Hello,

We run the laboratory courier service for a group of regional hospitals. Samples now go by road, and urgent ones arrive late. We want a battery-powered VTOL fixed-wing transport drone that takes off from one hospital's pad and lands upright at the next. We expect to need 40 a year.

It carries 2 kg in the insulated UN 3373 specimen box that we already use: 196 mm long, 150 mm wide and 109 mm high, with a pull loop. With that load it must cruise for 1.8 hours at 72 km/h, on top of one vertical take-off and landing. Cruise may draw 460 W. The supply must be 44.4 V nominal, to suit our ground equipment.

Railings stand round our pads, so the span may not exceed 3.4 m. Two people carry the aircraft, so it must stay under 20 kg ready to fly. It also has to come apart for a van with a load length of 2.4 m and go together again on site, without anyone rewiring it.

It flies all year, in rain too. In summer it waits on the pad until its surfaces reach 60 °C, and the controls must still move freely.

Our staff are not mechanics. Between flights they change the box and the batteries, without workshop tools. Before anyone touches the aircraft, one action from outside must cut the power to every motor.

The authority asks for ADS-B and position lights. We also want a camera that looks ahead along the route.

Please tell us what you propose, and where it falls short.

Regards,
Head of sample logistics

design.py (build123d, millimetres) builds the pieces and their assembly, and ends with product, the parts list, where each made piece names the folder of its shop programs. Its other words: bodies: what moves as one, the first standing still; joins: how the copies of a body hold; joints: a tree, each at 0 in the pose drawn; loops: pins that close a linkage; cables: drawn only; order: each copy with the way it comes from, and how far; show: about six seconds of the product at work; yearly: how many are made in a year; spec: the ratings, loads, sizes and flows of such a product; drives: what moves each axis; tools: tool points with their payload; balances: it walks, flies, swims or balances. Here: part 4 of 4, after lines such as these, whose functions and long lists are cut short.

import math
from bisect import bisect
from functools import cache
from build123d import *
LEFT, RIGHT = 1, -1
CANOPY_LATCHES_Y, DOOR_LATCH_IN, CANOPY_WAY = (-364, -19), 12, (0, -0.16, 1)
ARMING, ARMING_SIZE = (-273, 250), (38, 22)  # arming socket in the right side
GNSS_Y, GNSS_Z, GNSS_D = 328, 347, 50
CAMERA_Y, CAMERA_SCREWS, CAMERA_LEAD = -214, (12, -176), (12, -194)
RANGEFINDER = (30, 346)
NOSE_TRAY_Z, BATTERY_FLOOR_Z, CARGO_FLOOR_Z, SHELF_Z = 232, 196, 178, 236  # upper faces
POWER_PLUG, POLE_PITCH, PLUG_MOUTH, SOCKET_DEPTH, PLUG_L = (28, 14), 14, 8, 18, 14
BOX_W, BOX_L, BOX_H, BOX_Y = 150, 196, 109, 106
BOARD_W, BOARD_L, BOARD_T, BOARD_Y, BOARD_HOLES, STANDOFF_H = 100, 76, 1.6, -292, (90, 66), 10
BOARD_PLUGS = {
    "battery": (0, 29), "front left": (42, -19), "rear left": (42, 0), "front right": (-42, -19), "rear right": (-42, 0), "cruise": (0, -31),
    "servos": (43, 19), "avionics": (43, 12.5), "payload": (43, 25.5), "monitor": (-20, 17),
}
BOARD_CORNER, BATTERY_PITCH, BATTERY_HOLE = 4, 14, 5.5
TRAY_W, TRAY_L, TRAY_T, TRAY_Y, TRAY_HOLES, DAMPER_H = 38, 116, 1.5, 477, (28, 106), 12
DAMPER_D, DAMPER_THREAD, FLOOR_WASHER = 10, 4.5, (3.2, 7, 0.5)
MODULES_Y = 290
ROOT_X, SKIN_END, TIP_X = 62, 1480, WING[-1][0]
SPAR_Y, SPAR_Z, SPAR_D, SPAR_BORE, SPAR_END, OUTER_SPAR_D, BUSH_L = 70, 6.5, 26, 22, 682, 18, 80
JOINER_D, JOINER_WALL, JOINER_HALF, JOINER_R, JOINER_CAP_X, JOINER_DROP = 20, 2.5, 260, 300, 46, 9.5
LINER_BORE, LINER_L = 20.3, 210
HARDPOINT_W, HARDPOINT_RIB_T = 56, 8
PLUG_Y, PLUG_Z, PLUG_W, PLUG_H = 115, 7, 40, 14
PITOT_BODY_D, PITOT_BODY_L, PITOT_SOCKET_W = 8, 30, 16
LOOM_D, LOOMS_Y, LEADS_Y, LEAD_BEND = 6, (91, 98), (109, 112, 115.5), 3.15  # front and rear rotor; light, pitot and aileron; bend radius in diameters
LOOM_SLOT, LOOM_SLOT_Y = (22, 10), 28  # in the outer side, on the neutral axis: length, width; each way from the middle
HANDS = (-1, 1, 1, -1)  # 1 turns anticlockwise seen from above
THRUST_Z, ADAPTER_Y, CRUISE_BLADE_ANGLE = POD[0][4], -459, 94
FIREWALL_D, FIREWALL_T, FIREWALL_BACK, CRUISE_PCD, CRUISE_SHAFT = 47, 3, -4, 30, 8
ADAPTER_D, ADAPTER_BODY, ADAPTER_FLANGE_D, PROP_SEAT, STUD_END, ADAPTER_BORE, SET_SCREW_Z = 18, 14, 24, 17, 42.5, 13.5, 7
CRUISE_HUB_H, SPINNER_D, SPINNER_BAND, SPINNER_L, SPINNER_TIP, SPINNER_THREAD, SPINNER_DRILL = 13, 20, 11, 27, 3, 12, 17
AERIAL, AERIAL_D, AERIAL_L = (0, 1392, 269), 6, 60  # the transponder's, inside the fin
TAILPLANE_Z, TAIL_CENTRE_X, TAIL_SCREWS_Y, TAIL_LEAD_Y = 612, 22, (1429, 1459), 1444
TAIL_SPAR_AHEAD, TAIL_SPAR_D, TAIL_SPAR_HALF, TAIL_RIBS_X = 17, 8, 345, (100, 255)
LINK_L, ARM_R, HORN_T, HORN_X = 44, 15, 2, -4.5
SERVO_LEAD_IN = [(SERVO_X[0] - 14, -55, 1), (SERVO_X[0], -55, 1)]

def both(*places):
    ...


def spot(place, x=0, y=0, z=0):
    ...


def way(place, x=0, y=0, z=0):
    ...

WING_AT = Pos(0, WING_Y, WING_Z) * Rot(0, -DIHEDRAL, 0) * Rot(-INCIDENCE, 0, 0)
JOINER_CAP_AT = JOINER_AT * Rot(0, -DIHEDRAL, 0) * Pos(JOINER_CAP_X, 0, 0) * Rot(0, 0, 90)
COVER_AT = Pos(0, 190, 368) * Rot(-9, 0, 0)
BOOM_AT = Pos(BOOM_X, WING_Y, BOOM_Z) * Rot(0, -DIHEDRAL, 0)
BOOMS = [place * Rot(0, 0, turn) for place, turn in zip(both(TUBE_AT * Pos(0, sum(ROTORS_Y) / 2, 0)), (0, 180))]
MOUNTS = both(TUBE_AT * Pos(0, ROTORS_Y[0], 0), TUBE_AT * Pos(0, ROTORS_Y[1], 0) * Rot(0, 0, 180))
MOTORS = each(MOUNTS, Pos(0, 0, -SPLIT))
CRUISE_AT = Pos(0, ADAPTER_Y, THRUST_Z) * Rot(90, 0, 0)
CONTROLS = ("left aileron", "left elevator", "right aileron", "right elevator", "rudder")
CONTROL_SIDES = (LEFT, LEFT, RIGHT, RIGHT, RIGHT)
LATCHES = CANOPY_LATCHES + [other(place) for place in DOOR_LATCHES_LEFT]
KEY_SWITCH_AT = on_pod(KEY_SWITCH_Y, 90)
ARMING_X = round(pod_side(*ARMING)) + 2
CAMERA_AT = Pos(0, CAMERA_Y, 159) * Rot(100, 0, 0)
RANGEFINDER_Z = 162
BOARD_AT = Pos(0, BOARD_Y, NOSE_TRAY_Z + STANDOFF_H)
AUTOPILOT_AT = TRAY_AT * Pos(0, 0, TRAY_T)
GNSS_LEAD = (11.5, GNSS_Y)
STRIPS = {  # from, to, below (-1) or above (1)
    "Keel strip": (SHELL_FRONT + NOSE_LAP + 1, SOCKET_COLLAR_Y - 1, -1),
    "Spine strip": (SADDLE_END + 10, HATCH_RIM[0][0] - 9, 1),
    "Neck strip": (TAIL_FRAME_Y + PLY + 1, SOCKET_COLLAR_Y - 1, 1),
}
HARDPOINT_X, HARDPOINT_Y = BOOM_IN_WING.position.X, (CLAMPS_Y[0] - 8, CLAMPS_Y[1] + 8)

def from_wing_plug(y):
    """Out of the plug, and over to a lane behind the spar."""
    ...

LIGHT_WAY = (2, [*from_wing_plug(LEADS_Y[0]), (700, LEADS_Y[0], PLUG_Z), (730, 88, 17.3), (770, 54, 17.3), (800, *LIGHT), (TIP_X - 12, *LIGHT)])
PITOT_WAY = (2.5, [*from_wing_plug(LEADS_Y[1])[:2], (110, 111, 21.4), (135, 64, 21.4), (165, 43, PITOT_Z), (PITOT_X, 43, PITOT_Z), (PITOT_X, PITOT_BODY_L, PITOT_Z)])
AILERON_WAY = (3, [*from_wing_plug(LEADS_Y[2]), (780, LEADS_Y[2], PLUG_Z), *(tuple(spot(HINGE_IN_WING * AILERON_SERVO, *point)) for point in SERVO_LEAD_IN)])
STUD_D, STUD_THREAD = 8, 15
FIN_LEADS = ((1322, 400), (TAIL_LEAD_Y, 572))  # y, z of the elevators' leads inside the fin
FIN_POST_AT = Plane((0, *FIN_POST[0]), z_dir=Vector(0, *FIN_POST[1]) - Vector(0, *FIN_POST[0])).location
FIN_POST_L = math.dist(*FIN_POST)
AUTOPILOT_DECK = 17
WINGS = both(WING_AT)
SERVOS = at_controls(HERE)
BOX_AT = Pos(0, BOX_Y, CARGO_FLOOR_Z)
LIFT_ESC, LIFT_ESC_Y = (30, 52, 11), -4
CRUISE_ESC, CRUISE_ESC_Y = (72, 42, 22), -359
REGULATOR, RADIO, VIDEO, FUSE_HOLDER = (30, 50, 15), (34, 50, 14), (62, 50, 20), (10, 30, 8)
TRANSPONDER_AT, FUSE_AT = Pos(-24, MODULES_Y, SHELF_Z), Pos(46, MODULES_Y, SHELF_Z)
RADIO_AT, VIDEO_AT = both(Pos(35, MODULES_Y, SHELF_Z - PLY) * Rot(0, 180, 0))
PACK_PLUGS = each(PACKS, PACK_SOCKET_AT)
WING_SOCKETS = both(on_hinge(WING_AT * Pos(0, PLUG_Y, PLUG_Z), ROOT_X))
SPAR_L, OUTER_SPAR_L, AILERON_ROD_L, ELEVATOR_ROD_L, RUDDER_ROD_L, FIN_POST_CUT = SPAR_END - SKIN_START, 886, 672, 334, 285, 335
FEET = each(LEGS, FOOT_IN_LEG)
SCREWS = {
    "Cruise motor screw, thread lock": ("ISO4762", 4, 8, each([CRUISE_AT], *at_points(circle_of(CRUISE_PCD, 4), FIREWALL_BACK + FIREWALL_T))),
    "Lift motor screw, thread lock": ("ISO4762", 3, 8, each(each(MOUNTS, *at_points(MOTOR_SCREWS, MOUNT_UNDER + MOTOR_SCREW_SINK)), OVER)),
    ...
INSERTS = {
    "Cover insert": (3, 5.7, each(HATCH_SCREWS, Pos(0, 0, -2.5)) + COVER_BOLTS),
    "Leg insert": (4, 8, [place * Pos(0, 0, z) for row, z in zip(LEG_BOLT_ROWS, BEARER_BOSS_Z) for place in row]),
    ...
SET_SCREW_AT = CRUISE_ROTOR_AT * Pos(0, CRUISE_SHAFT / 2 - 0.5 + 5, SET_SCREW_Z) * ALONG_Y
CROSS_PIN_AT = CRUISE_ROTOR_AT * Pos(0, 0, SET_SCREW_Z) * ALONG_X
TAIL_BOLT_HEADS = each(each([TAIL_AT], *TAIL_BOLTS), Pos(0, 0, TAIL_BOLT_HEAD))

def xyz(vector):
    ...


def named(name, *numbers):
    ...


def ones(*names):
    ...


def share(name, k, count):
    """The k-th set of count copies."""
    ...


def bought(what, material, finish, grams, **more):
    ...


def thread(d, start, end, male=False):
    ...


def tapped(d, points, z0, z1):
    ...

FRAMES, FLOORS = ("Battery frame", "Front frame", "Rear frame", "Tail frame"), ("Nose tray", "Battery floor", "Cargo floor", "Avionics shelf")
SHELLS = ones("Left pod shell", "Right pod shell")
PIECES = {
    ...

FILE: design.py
    "Slot edging": bought("rubber edging strip for a 1 mm wall, 56 long", "rubber EPDM", "black rubber", 0.5),
    "Strut shoe": bought("push-on rubber end cap for flat bar 18 x 4", "rubber EPDM", "dark grey rubber", 3),
    "Standoff": bought("hexagon standoff M3 x 10, female-female, 5.5 across flats, brass", "brass", "brass", 1.76, threads=tapped(3, [(0, 0)], 0, 5) + tapped(3, [(0, 0)], STANDOFF_H, 5)),
    "Damper": bought("silicone gel mount 10 x 12, 1 N/mm, two tapped holes M3", "silicone", "black rubber", 2, threads=tapped(3, [(0, 0)], 0, DAMPER_THREAD) + tapped(3, [(0, 0)], DAMPER_H, DAMPER_H - DAMPER_THREAD)),
    "Floor washer": {"bought": "ISO7089 M3"},
    "Lock washer": bought("wedge-locking washer pair M8, 8.7 x 13.5 x 2.5", "stainless steel", "stainless steel", 1.5),
    "Mount pin": {"bought": "ISO2338 3x6"},
    "Set screw, thread lock": {"bought": "ISO4026 M4x5"},
    "Cross pin": bought("slotted spring pin ISO 8752 3 x 16, heavy duty, 6.32 kN", "spring steel", "oiled spring steel", 0.5, flexible=True),
    "Tail bolt, thread lock": {"bought": "ISO10642 M4x12"},
    **{name: {"bought": f"{kind} {'M' * (kind != 'TAPPING')}{d}x{length}"} for name, (kind, d, length, _) in SCREWS.items()},
    **{name: {"bought": f"INSERT M{d}x{length}"} for name, (d, length, _) in INSERTS.items()},
}
PIECES["Shaft adapter"]["threads"] = [thread(STUD_D, (0, 0, STUD_END), (0, 0, STUD_END - STUD_THREAD), True), thread(4, (0, ADAPTER_D / 2, SET_SCREW_Z), (0, CRUISE_SHAFT / 2, SET_SCREW_Z))]
PIECES["Spinner"]["threads"] = tapped(8, [(0, 0)], 0, SPINNER_THREAD)

ROTOR_NAMES = ("front left rotor", "rear left rotor", "front right rotor", "rear right rotor")
PROPELLERS = [f"Lift propeller {'CCW' if hand > 0 else 'CW'}-{HANDS[:k + 1].count(hand)}" for k, hand in enumerate(HANDS)]
SURFACES = [ones("Left inner aileron", "Left outer aileron"), ones("Left elevator"), ones("Right inner aileron", "Right outer aileron"), ones("Right elevator"), ones("Rudder")]
SERVO_COVERS = named("Left servo cover", 1, 2) + named("Right servo cover", 1, 2, 3)
THROWS = (20, 20, 20, 20, 25)
LATCH_NAMES = ("canopy front latch", "canopy rear latch", "door front latch", "door rear latch")
LATCH_HOSTS = ("canopy", "canopy", "cargo door", "cargo door")

BODIES = {"airframe": SHELLS}
JOINTS, LOOPS, DRIVES = [], [], []


def hinge(name, on, place, axis, copies, **more):
    BODIES[name] = copies
    JOINTS.append({"name": name, "type": "hinge", "on": on, "moves": name, "at": xyz(place.position), "axis": xyz(way(place, *axis)), **more})


X_AXIS, Z_AXIS = (1, 0, 0), (0, 0, 1)
for k, name in enumerate(ROTOR_NAMES):
    hinge(name, "airframe", MOTORS[k], Z_AXIS, [f"Lift motor bell-{k + 1}", PROPELLERS[k], f"Hub plate-{k + 1}", *share("Propeller screw, thread lock", k, 2)])
    DRIVES.append({"joint": name, "by": [f"Lift motor stator-{k + 1}", f"Lift motor bell-{k + 1}"], "rated": 1.2, "peak": 2, "speed": 6700 * 6})
hinge("cruise propeller", "airframe", CRUISE_AT, Z_AXIS, ones("Cruise motor bell", "Shaft adapter", "Set screw, thread lock", "Cross pin", "Cruise propeller", "Lock washer", "Spinner"))
DRIVES.append({"joint": "cruise propeller", "by": ones("Cruise motor stator", "Cruise motor bell"), "rated": 1.2, "peak": 1.8, "speed": 7500 * 6})
for k, name in enumerate(CONTROLS):
    place, throw = SERVOS[k], [-THROWS[k], THROWS[k]]
    balls, link_screws = share("Link ball", k, 2), share("Link screw, thread lock", k, 2)
    hinge(f"{name} servo", "airframe", place * Pos(0, -LINK_L, 0), X_AXIS, [f"Servo output-{k + 1}", balls[0], link_screws[0]], range=throw)
    hinge(f"{name} pushrod", f"{name} servo", place * Pos(0, -LINK_L, -ARM_R), X_AXIS, [f"Pushrod-{k + 1}", *share("Pushrod lock nut", k, 2), *share("Link eye", k, 2)])  # a ball link, which only turns in this plane
    hinge(name, "airframe", place, X_AXIS, [*SURFACES[k], f"Control horn-{k + 1}", balls[1], link_screws[1]])
    LOOPS.append({"between": [f"{name} pushrod", name], "type": "ball", "at": xyz(spot(place, 0, 0, -ARM_R)), "axis": xyz(way(place, *X_AXIS))})
    DRIVES.append({"joint": f"{name} servo", "by": [f"Servo case-{k + 1}", f"Servo output-{k + 1}"], "rated": 0.6, "peak": 1, "speed": 400})
for k, (name, panel_name, out) in enumerate((("canopy", "Canopy", CANOPY_WAY), ("cargo door", "Cargo door", (-1, 0, 0)))):
    BODIES[name] = ones(panel_name) + share("Latch housing", k, 2) + ones("Door lip") * k
    JOINTS.append({"name": name, "type": "slide", "on": "airframe", "moves": name, "at": xyz(LATCHES[2 * k].position), "axis": xyz(Vector(out).normalized()), "range": [0, 60], "comes_out": True, "holds_by": "hand", "after": {latch: 90 for latch in LATCH_NAMES[2 * k:2 * k + 2]}})
for k, name in enumerate(LATCH_NAMES):
    hinge(name, LATCH_HOSTS[k], LATCHES[k], Z_AXIS, named("Latch cam", k + 1), range=[0, 90], holds_by=[f"Latch housing-{k + 1}", f"Latch cam-{k + 1}"])


def joined(how, firsts, seconds):
    return [[a, b, how] for a in firsts for b in seconds]


def paired(how, firsts, seconds):
    return [[a, b, how] for a, b in zip(firsts, seconds)]


def wing_joins(k, side):
    own = lambda *names: [f"{name}-{k + 1}" for name in names]
    sided = lambda *names: [f"{side} {name}-1" for name in names]
    upper, lower = sided("upper wing skin", "lower wing skin")
    return [
        [upper, lower, "glue"],
        *joined("glue", [upper, lower], own("Tip rib", "Rear spar") + sided("nose strip", "wing foam", "root rib", "hardpoint", "bay rib", "wing tip")),
        *joined("glue", own("Main spar"), own("Root plate", "Spar liner", "Spar bush") + sided("root rib", "hardpoint")),
        *joined("glue", own("Root plate"), sided("root rib")),
        *joined("glue", own("Outer spar"), own("Tip rib", "Spar bush") + sided("wing tip")),
        *joined("glue", own("Rear spar"), own("Tip rib", "Hinge lug") + sided("bay rib")),
        *joined("glue", sided("wing tip"), own("Aileron hinge rod") + ones(("Red light", "Green light")[k])),
        *paired("glue", [lower, *sided("root rib", "inner aileron"), *own("Pylon", "Wing socket")], sided("servo frame") + own("Wing plug") + sided("outer aileron") + own("Lift boom") + ones("Centre section")),
        *paired("glue", sided("tailplane") * 3, ones("Tailplane centre", "Tailplane spar") + own("Elevator hinge rod")),
        *joined("glue", own("Lift boom"), share("Slot edging", k, 2)),
        *joined("press", sided("hardpoint"), share("Boom insert", k, 4)),  # knurled, and melted in
        *joined("press", sided("root rib"), own("Wing insert")),  # knurled, and melted in
        *joined("clamp", own("Lift boom"), share("Boom cap", k, 2) + share("Boom cap", k + 2, 2)),
    ]


JOINS = [
    [*SHELLS, "glue"],
    *joined("glue", SHELLS, ones(*STRIPS, *FRAMES, "Nose tray", "Battery floor", "Avionics shelf", "Nose cone", "Centre section", "Hatch sill", "Tail socket", "GNSS base", "Front leg pad", "Rear leg pad", "Front leg bearer", "Rear leg bearer")),
    *joined("glue", SHELLS[:1], ones("Left canopy sill", "Vent", "Cargo floor")),
    *joined("glue", SHELLS[1:], ones("Right canopy sill", "Door frame", "Arming bezel")),
    *joined("glue", ones("Battery frame"), ones("Nose tray", "Battery floor")),
    *joined("glue", ones("Front frame"), ones("Battery floor", "Cargo floor", "Centre section")),
    *joined("glue", ones("Rear frame"), ones("Cargo floor", "Avionics shelf", "Centre section")),
    *joined("glue", ones("Avionics shelf"), ones("Servo regulator", "Avionics regulator", "Payload regulator", "Accessory fuse", "Telemetry radio", "ADS-B transponder", "Video computer")),  # foam tape
    *paired("glue", ones("Nose tray", "Avionics tray", "GNSS base", "Rear leg bearer"), ones("Cruise ESC", "Autopilot", "GNSS receiver", "Rangefinder")),  # foam tape
    *paired("glue", ones("Nose cone", "Battery floor", "Service hatch", "Camera fairing", "Arming bezel"), ones("Firewall", "Front leg bearer", "Key switch", "Camera", "Arming socket")),
    *paired("glue", ones("Canopy", "Canopy", "Cargo door", "Cargo door"), share("Latch housing", 0, 4)),
    *paired("glue", share("Landing strut", 0, 4), share("Strut shoe", 0, 4)),
    *paired("glue", share("Motor mount", 0, 4), share("Lift ESC", 0, 4)),  # thermal tape
    *paired("glue", [surface[0] for surface in SURFACES], share("Control horn", 0, 5)),
    *joined("glue", ones("Pitot socket"), ones("Right nose strip", "Pitot probe")),
    *joined("glue", ones("Fin"), ones("Tail boom", "Fin post", "Rudder hinge rod", "ADS-B aerial")),
    *paired("glue", ones("Tail boom", "Centre section", "Hatch sill"), ones("Tail boom bush", "Wing joiner", "Hatch seal")),
    ["Cargo floor-1", "Cargo cradle-1", "glue"],
    ["Cargo door-1", "Door lip-1", "glue"],
    ["Battery pack-1", "Foam spacer-1", "glue"],
    ["Tailplane centre-1", "Tailplane spar-1", "glue"],
    *wing_joins(0, "Left"),
    *wing_joins(1, "Right"),
    *paired("press", share("Motor mount", 0, 4), share("Mount pin", 0, 4)),
    *joined("press", ones("Cross pin"), ones("Shaft adapter", "Cruise motor bell")),
    # The inserts are knurled, and melted in
    *paired("press", ones(*["Hatch sill"] * 2, *["Centre section"] * 4), share("Cover insert", 0, 6)),
    *paired("press", ones(*["Front leg bearer"] * 4, *["Rear leg bearer"] * 4), share("Leg insert", 0, 8)),
    *joined("press", ones("Centre section"), share("Joiner insert", 0, 4)),
    *joined("press", ones("Fin"), share("Fin insert", 0, 2)),
    *paired("press", ["Arming socket-1", *share("Battery pack", 0, 2)], ["Arming plug-1", *share("Battery plug", 0, 2)]),  # held by their sprung contacts, and pulled by hand
    *joined("tie", share("Battery strap", 0, 2), share("Battery pack", 0, 2)),  # buckled
    *joined("tie", ones("Cargo strap"), ones("Cargo box", "Cargo lid")),  # buckled
]

UP, DOWN, FORWARD, AFT, PORT, STARBOARD = (0, 0, 1), (0, 0, -1), (0, -1, 0), (0, 1, 0), (1, 0, 0), (-1, 0, 0)


def put(copies, direction=None, travel=30):
    step = {"put": [copies] if isinstance(copies, str) else copies}
    return step if direction is None else {**step, "from": xyz(direction), "travel": travel}


def group(name, *steps):
    return {"group": name, "steps": list(steps)}


def drive_in(name, k=0, count=None):
    """Screws or inserts, each along its own axis; those that stand parallel go in one step."""
    *_, length, places = SCREWS.get(name) or INSERTS[name]
    count, steps = count or len(places), {}
    for n in range(k * count, (k + 1) * count):
        steps.setdefault(tuple(xyz(way(places[n], *Z_AXIS))), []).append(f"{name}-{n + 1}")
    return [put(copies, direction, length + 2) for direction, copies in steps.items()]


def servo_steps(k):
    place, name = SERVOS[k], CONTROLS[k]
    below, beside = way(place, z=-1), way(place, CONTROL_SIDES[k])
    eyes, balls, nuts = (share(part, k, 2) for part in ("Link eye", "Link ball", "Pushrod lock nut"))
    return [
        put(f"Control horn-{k + 1}", below, 15),
        group(f"{name} servo", put(SERVO_COVERS[k]), put([f"Servo case-{k + 1}", f"Servo output-{k + 1}"], -below), *drive_in("Servo screw", k, 2)),
        put(f"@{name} servo", below, 25),
        *drive_in("Servo cover screw", k, 4),
        group(f"{name} pushrod", put(f"Pushrod-{k + 1}"), *(put(copies, way(place, y=end), 12) for n, end in enumerate((-1, 1)) for copies in (nuts[n], [eyes[n], balls[n]]))),
        put(f"@{name} pushrod", below, 15),
        *drive_in("Link screw, thread lock", k, 2),
    ]


def lift_drive_steps(k):
    own = lambda name: f"{name}-{k + 1}"
    up = way(MOUNTS[k], z=1)
    return [
        group(ROTOR_NAMES[k], put(own("Motor mount")), put(own("Mount pin"), -up, 10), put([own("Lift motor stator"), own("Lift motor bell")], up, 10), *drive_in("Lift motor screw, thread lock", k, 4), put(own("Lift ESC"), -up, 10)),
        put(f"@{ROTOR_NAMES[k]}", -up, 60),
        put(f"Boom cap-{k + 5}", up, 20),
        *drive_in("Mount cap screw, thread lock", k, 2),
        put(own("Nacelle tub"), -up),
        put(own("Nacelle cowl"), up, 45),
        *drive_in("Nacelle screw", k, 2),
    ]


def wing_steps(k, side):
    own, sided = (lambda name: f"{name}-{k + 1}"), (lambda name: f"{side} {name}-1")
    out, up, aft = way(WINGS[k], (LEFT, RIGHT)[k]), way(WINGS[k], z=1), way(WINGS[k], y=1)
    boom_up = way(both(BOOM_AT)[k], z=1)
    return [
        group(f"{side} root rib", put(sided("root rib")), put(own("Root plate"), -out, 35), *drive_in("Wing insert", k, 1), put(own("Wing plug"), out)),
        group(f"{side} hardpoint", put(sided("hardpoint")), *drive_in("Boom insert", k, 4)),
        group(f"{side} aileron", put(sided("inner aileron")), put(sided("outer aileron"), way(SERVOS[2 * k], (LEFT, RIGHT)[k]), 15)),
        group(f"{side} lower skin", put(sided("lower wing skin")), put([sided("nose strip"), sided("servo frame")], up), *[put("Pitot socket-1", aft, 15)] * k),
        group(
            f"{side} boom",
            put(own("Lift boom")), put(own("Pylon"), FORWARD, 720), {"put": share("Slot edging", k, 2), "path": [xyz(way(BOOMS[k], 4)), xyz(way(BOOMS[k], z=45))]}, put(share("Boom saddle", k, 2), boom_up, 45),
            *lift_drive_steps(2 * k), *lift_drive_steps(2 * k + 1),
        ),
        group(
            f"{side} wing",
            put(own("Main spar")),
            put(own("Spar liner"), -out, LINER_L + 5),
            put(f"@{side} hardpoint", out, HARDPOINT_W + 5),
            put(f"@{side} root rib", -out),
            put(own("Spar bush"), out, BUSH_L + 5),
            put(own("Outer spar"), out, BUSH_L + 5),
            put(own("Tip rib"), out),
            put(own("Rear spar"), aft, 90),
            put([sided("bay rib"), own("Hinge lug")], aft),
            put(f"@{side} lower skin", -up, 40),
            {"put": [sided("wing foam")], "in_place": "poured"},
            put(sided("upper wing skin"), up, 40),
            put(sided("wing tip"), out, 15),
            put(("Red light-1", "Green light-1")[k], out, 15),
            *[put("Pitot probe-1", -aft, PITOT_BODY_L + 5)] * k,
            put(f"@{side} aileron", aft),
            put(own("Aileron hinge rod"), way(SERVOS[2 * k], (LEFT, RIGHT)[k]), AILERON_ROD_L + 10),
            *servo_steps(2 * k),
            put(f"@{side} boom", -boom_up, 60),
            put(share("Boom cap", k, 2), -boom_up, 20),
            *drive_in("Boom clamp screw", k, 4),
        ),
        put(f"@{side} wing", out, JOINER_HALF - ROOT_X + 10),
        *drive_in("Wing screw", k, 1),
    ]


def tailplane_steps(k, side):
    out = (PORT, STARBOARD)[k]
    return [
        group(f"{side} tailplane", put(f"{side} tailplane-1"), put(f"{side} elevator-1", AFT), put(f"Elevator hinge rod-{k + 1}", -Vector(out), ELEVATOR_ROD_L + 5), *servo_steps(2 * k + 1)),
        put(f"@{side} tailplane", out, TAIL_SPAR_HALF),
    ]


def latch_steps(k):
    turn = lambda place: {"at": xyz(place.position), "axis": xyz(way(place, z=1)), "angle": 90}
    return [{**put([f"Latch housing-{n + 1}", f"Latch cam-{n + 1}"], way(LATCHES[n], z=1), 15), "turn": turn(LATCHES[n])} for n in (2 * k, 2 * k + 1)]


# The looms are laid before skins and shells close, and each wing socket's bond cures with its wing mated
ORDER = [
    put("Cargo floor-1"), put("Cargo cradle-1", UP),
    put("Front frame-1", FORWARD), put("Rear frame-1", AFT),
    put("Battery floor-1", FORWARD), put("Battery frame-1", FORWARD),
    group("nose tray", put("Nose tray-1"), put(share("Standoff", 0, 4), UP), put(share("Floor washer", 0, 4), DOWN), *drive_in("Floor screw, thread lock", 0, 4), put("Power board-1", UP), *drive_in("Board screw, thread lock", 0, 4), put("Cruise ESC-1", UP)),
    put("@nose tray", FORWARD),
    group(
        "avionics",
        put("Avionics shelf-1"), put(share("Damper", 0, 4), UP), put(share("Floor washer", 1, 4), DOWN), *drive_in("Floor screw, thread lock", 1, 4),
        put(ones("Servo regulator", "Avionics regulator", "Payload regulator", "Accessory fuse", "ADS-B transponder"), UP), put(ones("Video computer", "Telemetry radio"), DOWN),
    ),
    put("@avionics", AFT),
    group("front bearer", put("Front leg bearer-1"), *drive_in("Leg insert", 0, 4)),
    put("@front bearer", DOWN),
    group(
        "centre section",
        put("Centre section-1"), *drive_in("Joiner insert"), *drive_in("Cover insert", 1, 2), *drive_in("Cover insert", 2, 2),
        *(put(f"Wing socket-{k + 1}", way(place, z=1)) for k, place in enumerate(WING_SOCKETS)),
        put("Wing joiner-1", way(WINGS[1], 1), JOINER_HALF + 100),
        *(put(f"Joiner cap-{k + 1}", way(place, z=-1)) for k, place in enumerate(both(JOINER_CAP_AT))),
        *drive_in("Joiner cap screw"),
    ),
    put("@centre section", UP, 40),
    group(
        "nose",
        put("Nose cone-1"), put("Firewall-1", AFT, 90), put(ones("Cruise motor stator", "Cruise motor bell"), AFT, 110), *drive_in("Cruise motor screw, thread lock"),
    ),
    put("@nose", FORWARD),
    group("rear bearer", put("Rear leg bearer-1"), *drive_in("Leg insert", 1, 4), put("Rangefinder-1", UP)),
    group("hatch sill", put("Hatch sill-1"), *drive_in("Cover insert", 0, 2)),
    group(
        "left shell",
        put(SHELLS[0]), put(ones(*STRIPS, "Left canopy sill", "Vent"), STARBOARD),
        {"put": ["@rear bearer"], "path": [[0, 0, 12], [-120, 0, 0]]},
        {"put": ["Tail frame-1"], "path": [[0, -20, 0], [-50, 0, 0]]}, put("@hatch sill", STARBOARD, 60), put("Tail socket-1", STARBOARD, 40),
    ),
    put("@left shell", PORT, 220),
    group("right shell", put(SHELLS[1]), put(ones("Right canopy sill", "Door frame", "Arming bezel"), PORT), put("Arming socket-1", STARBOARD)),
    put("@right shell", STARBOARD, 120),
    put(ones("Front leg pad", "Rear leg pad"), DOWN),
    *(group(f"strut {k + 1}", put(f"Landing strut-{k + 1}"), put(f"Strut shoe-{k + 1}", way(FEET[k], z=-1), 20)) for k in range(4)),
    *(put(f"@strut {k + 1}", DOWN) for k in range(4)),
    *drive_in("Front leg screw"), *drive_in("Rear leg screw"),
    group("camera", put("Camera fairing-1"), {"put": ["Camera-1"], "path": [xyz(way(CAMERA_AT, z=-14)), [0, 0, 50]]}),
    put("@camera", DOWN), put("Camera backing-1", UP, 190), *drive_in("Camera screw"),
    put("GNSS base-1", UP), put("GNSS receiver-1", UP),
    group("tailplane", put("Tailplane centre-1"), put("Tailplane spar-1", PORT, TAIL_SPAR_HALF + 30), *tailplane_steps(0, "Left"), *tailplane_steps(1, "Right")),
    group(
        "tail",
        put("Fin-1"), *drive_in("Fin insert"), put("Fin post-1", way(FIN_POST_AT, z=1), FIN_POST_L + 10), put("ADS-B aerial-1", DOWN, AERIAL_L + 5),
        put("Tail boom-1", FORWARD, 115), put("Tail boom bush-1", FORWARD, 155),
        put("Rudder-1", way(SERVOS[4], y=1)), put("Rudder hinge rod-1", way(SERVOS[4], RIGHT), RUDDER_ROD_L + 10), *servo_steps(4),
        put("@tailplane", UP), *drive_in("Tailplane screw"),
    ),
    put("@tail", AFT, 165), *(put(f"Tail bolt, thread lock-{k + 1}", way(place, z=1), 20) for k, place in enumerate(TAIL_BOLT_HEADS)),
    group("autopilot", put("Avionics tray-1"), put("Autopilot-1", UP)),
    put("@autopilot", UP, 95), *drive_in("Board screw, thread lock", 1, 4), put("Hatch seal-1", UP),
    group("service hatch", put("Service hatch-1"), put("Key switch-1", way(KEY_SWITCH_AT, z=1))),
    put("@service hatch", way(KEY_SWITCH_AT, z=1)), put("Centre cover-1", way(COVER_AT, z=1)), *drive_in("Cover screw"),
    group("left pack", put("Battery pack-1"), put("Foam spacer-1", STARBOARD)),
    put("@left pack", UP, 190), put("Battery pack-2", UP, 190),  # their weight keeps it upright while only one wing is on
    *({"put": [strap], "in_place": "threaded"} for strap in share("Battery strap", 0, 2)),
    *wing_steps(0, "Left"), *wing_steps(1, "Right"),
    put(share("Battery plug", 0, 2), UP),
    group("cargo", put("Cargo box-1"), put("Cargo lid-1", UP)),
    put("@cargo", STARBOARD, 190), {"put": ["Cargo strap-1"], "in_place": "threaded"},
    put("Canopy-1", Vector(CANOPY_WAY).normalized(), 60), *latch_steps(0),
    group("cargo door", put("Cargo door-1"), put("Door lip-1", STARBOARD)),
    put("@cargo door", STARBOARD), *latch_steps(1),
    put("Shaft adapter-1", FORWARD), put("Cross pin-1", way(CROSS_PIN_AT, z=1), 20), put("Set screw, thread lock-1", way(SET_SCREW_AT, z=1), 10), put("Cruise propeller-1", FORWARD), put("Lock washer-1", FORWARD), put("Spinner-1", FORWARD),
    *(step for k in range(4) for step in (put(PROPELLERS[k], way(MOTORS[k], z=1)), put(f"Hub plate-{k + 1}", way(MOTORS[k], z=1)), *drive_in("Propeller screw, thread lock", k, 2))),
    put("Arming plug-1", STARBOARD),
]


RED, RETURN, PAIR, SIGNAL = ["red"], ["black"], ["red", "black"], ["white", "black"]
SERVO_LEAD, DATA_LEAD, I2C_LEAD = PAIR + ["white"], PAIR + ["white", "yellow"], SIGNAL + ["yellow"]
WING_LEAD = DATA_LEAD + ["orange", "green", "blue"]


def lead(d, colours, *corners):
    """Wires in a bundle of diameter d, along straight runs that are bent round their corners."""
    points = [Vector(corner) for corner in corners]
    runs = [(b - a).normalized() for a, b in zip(points, points[1:])]
    core = d / (1 + 1 / math.sin(math.pi / len(colours))) if len(colours) > 1 else d
    wires = []
    for k, colour in enumerate(colours):
        off = Plane((0, 0, 0), z_dir=runs[0]).x_dir.rotate(Axis((0, 0, 0), runs[0]), 360 * k / len(colours)) * (d - core) / 2
        through = [(points[0] + off, runs[0])]
        for point, before, after in zip(points[1:], runs, runs[1:]):
            bend = before.get_angle(after)
            reach = max(LEAD_BEND * d * math.tan(math.radians(bend) / 2), 1)
            through.append((point + off - before * reach, before))
            off = off.rotate(Axis((0, 0, 0), before.cross(after)), bend) if bend > 0.01 else off
            through.append((point + off + after * reach, after))
        through.append((points[-1] + off, runs[-1]))
        wires.append({"d": round(core, 1), "finish": f"{colour} rubber", "through": [["airframe", xyz(point), xyz(run)] for point, run in through]})
    return wires


def twin(d, colours, *corners):
    """That bundle on the left, and its like on the right."""
    return lead(d, colours, *corners) + lead(d, colours, *((-p.X, p.Y, p.Z) for p in map(Vector, corners)))


def from_board(name, z, x=0):
    """Straight up from one of the board's plugs."""
    foot = spot(BOARD_AT, BOARD_PLUGS[name][0] + x, BOARD_PLUGS[name][1], BOARD_T)
    return foot, (foot.X, foot.Y, z)


def from_pack(k, pole):
    """Straight up out of a pack's plug, to just under the canopy; the plus pole (1) is the one to starboard."""
    foot = spot(PACK_PLUGS[k], 0, pole * POLE_PITCH / 2, PLUG_L)
    return foot, (foot.X, foot.Y, PACK_LEADS_Z)


def into_autopilot(x, y, z):
    """Down from z into one of its sockets."""
    socket = spot(AUTOPILOT_AT, x, y, AUTOPILOT_DECK - 1)
    return (socket.X, socket.Y, z), socket


def autopilot_front(x, z=9):
    return spot(AUTOPILOT_AT, x, -65, z), spot(AUTOPILOT_AT, x, -47, z)


def in_wing(*points):
    return [spot(WING_AT, *point) for point in points]


def along_left(z, out=0):
    """From the battery frame's window through the front frame's."""
    return (70 + out, -205, z - 2), (84 + out, -60, z + 4), (84 + out, 215, z + 6)


def wing_feed(name, z, y, drop):
    """From one of the board's outlets, beside the packs, to a wing's socket."""
    return twin(LOOM_D, PAIR, *from_board(name, z), (70, -248, z), (70, -130, z), (70, -55, z + 28), (70, 15, z + 28), *in_wing((12, y, -drop), (15, y, PLUG_Z), (SOCKET_BACK, y, PLUG_Z)))


def behind_modules(d, start, end, y):
    """A pair from the back of one module (x, z), round to the back of another."""
    return lead(d, PAIR, (start[0], MODULES_BACK, start[1]), (start[0], y, start[1]), (end[0], y, end[1]), (end[0], MODULES_BACK, end[1]))


def lift_loom(k):
    """From the wing plug into the hardpoint, down the pylon, into the boom's side and along it to a controller."""
    mount, toward = MOUNTS[k], (-1, 1)[k]
    wing = in_wing(*from_wing_plug(LOOMS_Y[k]), (HARDPOINT_X + 16, LOOMS_Y[k], PLUG_Z))
    slot = [spot(BOOMS[0], 19, toward * (LOOM_SLOT_Y - 10), -1.5), spot(BOOMS[0], 0, toward * (LOOM_SLOT_Y + 24))]
    return twin(LOOM_D, SERVO_LEAD, *wing, *slot, spot(mount, 0, 110), spot(mount, 0, 70, -5.5), spot(mount, 0, 42, -5.5), spot(mount, 0, 29, -13), spot(mount, 0, ESC_END, -13))


def lift_phases(mount):
    return [lead(2.8, RETURN, *(spot(mount, x, y, z) for y, z in ((ESC_END, -15.2), (35, -15.2), (35, 2.6), (math.sqrt(22 ** 2 - x * x), 2.6)))) for x in (-6, 6, 9)]


def cruise_phase(turn):
    ahead = Pos(0, 0, THRUST_Z) * Rot(0, turn, 0)
    return lead(2.8, RETURN, *(spot(ahead, *point) for point in ((24, CRUISE_ESC_Y - CRUISE_ESC[1] / 2, -20), (24, -440, -17), (17, -452.7, -20), (0, -452.7, -20))))


def down_the_tail(socket, x, z):
    return (*into_autopilot(socket, 38, z)[::-1], (x, 575, z))


def into_servo(k):
    return [spot(SERVOS[k], CONTROL_SIDES[k] * x, y, z) for x, y, z in SERVO_LEAD_IN]


PACK_LEADS_Z, SOCKET_BACK, ESC_END = 333, ROOT_X - SOCKET_DEPTH, LIFT_ESC_Y + LIFT_ESC[1] / 2
ARMING_BACK, MODULES_BACK, MODULES_FRONT = SOCKET_DEPTH - ARMING_X, MODULES_Y + REGULATOR[1] / 2, MODULES_Y - REGULATOR[1] / 2
KEY_SWITCH_END = spot(KEY_SWITCH_AT, z=-21)
ARMING_POLES = [(ARMING[0] + side * POLE_PITCH / 2, ARMING[1]) for side in (1, -1)]

# Rails
#   44.4 V, 61 A in hover, 85 A in transition, 230 A with all five motors at their peak: two packs, each with its slow 150 A fuse, in series
#     through the arming plug, which cuts every drive; 8 AWG from their plugs to the power board
#   8.4 V, 10 A: servo regulator, behind its own 5 A fuse, to the autopilot's servo rail and five servos; pitot heater and lights behind a 2 A fuse
#   5.3 V, twice 5 A: avionics regulator, behind its own 3 A fuse; one output to the autopilot with GNSS and rangefinder, one to radio and transponder
#   5.3 V, 5 A: payload regulator, behind its own 3 A fuse; video computer with the camera, and the autopilot's second supply
# Drives and sensors
#   each motor, 45 A peak: its own 60 A fuse and XT60 on the board, 12 AWG in ETFE to its controller and on to its windings
#   lift motors, 15 A in hover: a 60 A controller under each mount, by two poles of the wing plug, with a signal wire
#   cruise motor: the 80 A controller on the nose tray; signal lead along the left side
#   wing leads, 22 AWG: 8.4 V, return, aileron, two lift signals and the pitot's data pair, which the left wing leaves spare
#   servos, with their potentiometers: autopilot outputs; ailerons by the wing plugs, elevators and rudder through the tail boom
#   current and voltage: the board's monitor, I2C along the left side; key switch, GNSS, rangefinder, pitot: autopilot inputs
#   transponder: coaxial lead through the tail boom to its aerial in the fin
BUNDLES = [
    lead(5.5, RED, *from_pack(0, 1), *from_board("battery", PACK_LEADS_Z, BATTERY_PITCH / 2)[::-1]),
    lead(5.5, RETURN, *from_pack(1, -1), *from_board("battery", PACK_LEADS_Z, -BATTERY_PITCH / 2)[::-1]),
    lead(5.5, RED, *from_pack(1, 1), (-24, -264, PACK_LEADS_Z - 1), (-30, *ARMING_POLES[0]), (ARMING_BACK, *ARMING_POLES[0])),
    lead(5.5, RETURN, *from_pack(0, -1), (20, ARMING_POLES[1][0], PACK_LEADS_Z - 2), (-32, *ARMING_POLES[1]), (ARMING_BACK, *ARMING_POLES[1])),
    lead(LOOM_D, PAIR, *from_board("cruise", 285), (0, CRUISE_ESC_Y - 3, 285), (0, CRUISE_ESC_Y - 3, NOSE_TRAY_Z + CRUISE_ESC[2])),
    *(cruise_phase(turn) for turn in (0, 20, 40)),
    wing_feed("front left", 274.5, LOOMS_Y[0] + 10, 39),
    wing_feed("rear left", 268, LOOMS_Y[1] + 10, 45),
    twin(4.5, WING_LEAD, *into_autopilot(13, -40, 298)[::-1], (13, 190, 298), *in_wing((20, PLUG_Y + 12, -48), (24, PLUG_Y + 12, PLUG_Z), (SOCKET_BACK, PLUG_Y + 12, PLUG_Z))),
    lift_loom(0),
    lift_loom(1),
    *(phase for mount in MOUNTS for phase in lift_phases(mount)),
    twin(AILERON_WAY[0], SERVO_LEAD, *in_wing(*AILERON_WAY[1])),
    twin(LIGHT_WAY[0], PAIR, *in_wing(*LIGHT_WAY[1])),
    lead(PITOT_WAY[0], DATA_LEAD, *(spot(WINGS[1], -x, y, z) for x, y, z in PITOT_WAY[1])),
    lead(3.2, PAIR, *from_board("servos", 257), (72, -264, 252), *along_left(254, 2), (82, 248, 250), (78, 256, 245), (78, MODULES_FRONT, 245)),
    lead(3.2, PAIR, *from_board("avionics", 260), (72, -272, 247.5), *along_left(249.5, 2), (78, 251, 252), (24, 253, 245), (24, MODULES_FRONT, 245)),
    lead(3.2, PAIR, *from_board("payload", 257), (68, -259, 252), *along_left(254, -2), (76, 250, 258), (-68, 252, 245), (-68, MODULES_FRONT, 245)),
    lead(2.5, I2C_LEAD, *from_board("monitor", 253), (-20, -256, 253), (52, -256, 248), (69, -256, 243.5), *along_left(245.5), (80, 244, 255), (70, 300, 276), *into_autopilot(13, -32, 276)),
    lead(2.5, SIGNAL, (32, -346, NOSE_TRAY_Z + CRUISE_ESC[2]), (32, -346, 266), (56, -335, 258), (70, -268, 240), *along_left(242), (75, 244, 252), (60, 275, 282), *into_autopilot(13, -24, 282)),
    twin(3, PAIR, (66, MODULES_BACK, 246), (66, 340, 246), *autopilot_front(17)),
    lead(3, PAIR, (24, MODULES_BACK, 246), (24, 340, 246), *autopilot_front(0)),
    behind_modules(2.5, (14, 241), (-14, 241), 330),
    behind_modules(2.5, (35, 243), (35, 225), 347),
    behind_modules(3, (-58, 242), (-58, 222), 347),
    lead(1.4, RED, (59, MODULES_BACK, 240), (59, 325, 240), spot(FUSE_AT, 0, 35, 4), spot(FUSE_AT, 0, FUSE_HOLDER[1] / 2, 4)),
    *(lead(1.4, RED, spot(FUSE_AT, side, -FUSE_HOLDER[1] / 2, 4), spot(FUSE_AT, side, -24, 4), (18 * side, 248, 298), (18 * side, 190, 298), *(spot(wing, side * x, PLUG_Y + 4, z) for x, z in ((28, -48), (30, PLUG_Z), (SOCKET_BACK, PLUG_Z))))
      for wing, side in zip(WINGS, (LEFT, RIGHT))),
    lead(2.5, I2C_LEAD, (-24, MODULES_BACK, 246), (-24, 340, 246), *autopilot_front(-9)),
    lead(2.5, I2C_LEAD, (44, MODULES_BACK, 225), (44, 360, 225), (30, 380, 258.5), *autopilot_front(9)),
    lead(3, I2C_LEAD, spot(VIDEO_AT, 0, VIDEO[1] / 2, 10), (-35, 356, 222), (-35, 356, 284), *into_autopilot(-13, -32, 284)),
    lead(2.5, DATA_LEAD, spot(CAMERA_AT, 6), (*CAMERA_LEAD, 162), (*CAMERA_LEAD, 185), (5, -150, 185), (5, -118, 177), (5, -72, 177), (5, -45, 163), (5, 262, 163), spot(VIDEO_AT, -15, -8, VIDEO[2])),
    lead(2.5, DATA_LEAD, (RANGEFINDER[0], 354, RANGEFINDER_Z + 20), (RANGEFINDER[0], 354, 290), *into_autopilot(0, -32, 290)),
    lead(3, DATA_LEAD, (*GNSS_LEAD, GNSS_Z + 2), (*GNSS_LEAD, 312), *into_autopilot(0, -40, 306)),
    lead(2.5, SIGNAL, KEY_SWITCH_END, *into_autopilot(0, -24, 295)),
    *(lead(3, SERVO_LEAD, *down_the_tail(13 * side, 3.4 * side, 291), (1.7 * side, 1308, 291), *((1.7 * side, y, z) for y, z in FIN_LEADS), (1.7 * side, TAIL_LEAD_Y, TAILPLANE_Z), (40 * side, TAIL_LEAD_Y, TAILPLANE_Z), *into_servo(k))
      for k, side in ((1, LEFT), (3, RIGHT))),
    lead(3, SERVO_LEAD, *down_the_tail(0, 0, 288), (0, 1356, 288), *into_servo(4)),
    lead(2.5, RETURN, (-32, MODULES_BACK, 243), (-30, 340, 243), (-29, 420, 272), (-29, 525, 272), (0, 575, 284), (0, 1300, 284), (5, 1330, 290), (5, 1372, 339), (*AERIAL[:2], 339), (*AERIAL[:2], AERIAL[2] + AERIAL_L)),
]
CABLES = [wire for bundle in BUNDLES for wire in bundle]


SPIN = lambda turns: {name: 360 * turns * hand for name, hand in zip(ROTOR_NAMES, HANDS)}
STICK = lambda roll, pitch, yaw: {"left aileron servo": roll, "right aileron servo": -roll, "left elevator servo": pitch, "right elevator servo": pitch, "rudder servo": yaw}

product = {
    "name": "VTOL fixed-wing transport drone",
    "yearly": 40,
    "balances": True,
    "pieces": PIECES,
    "bodies": BODIES,
    "joins": JOINS,
    "joints": JOINTS,
    "loops": LOOPS,
    "drives": DRIVES,
    "tools": [{"on": "Cargo box-1", "at": xyz(spot(BOX_AT, z=BOX_H / 2)), "payload_kg": 2}],
    "cables": CABLES,
    "order": ORDER,
    "show": [
        {"move": SPIN(3), "seconds": 1.5, "steady": True},  # climbs on the rotors
        {"move": {**SPIN(5), "cruise propeller": 1080, **STICK(0, 20, 0)}, "seconds": 1.2, "steady": True},  # transition
        {"move": {"cruise propeller": 2160, **STICK(20, -20, 25)}, "seconds": 1.2, "steady": True},  # cruise
        {"move": {"cruise propeller": 3240, **STICK(-20, 0, -25)}, "seconds": 1.2, "steady": True},
        {"move": {**SPIN(7), **STICK(0, 0, 0)}, "seconds": 1.2, "steady": True},  # lands
    ],
    "spec": {"grams": 13300, "size": [2 * TIP_X, None, 620], "volts": 44.4, "watts": 460, "run_hours": 1.8},
}
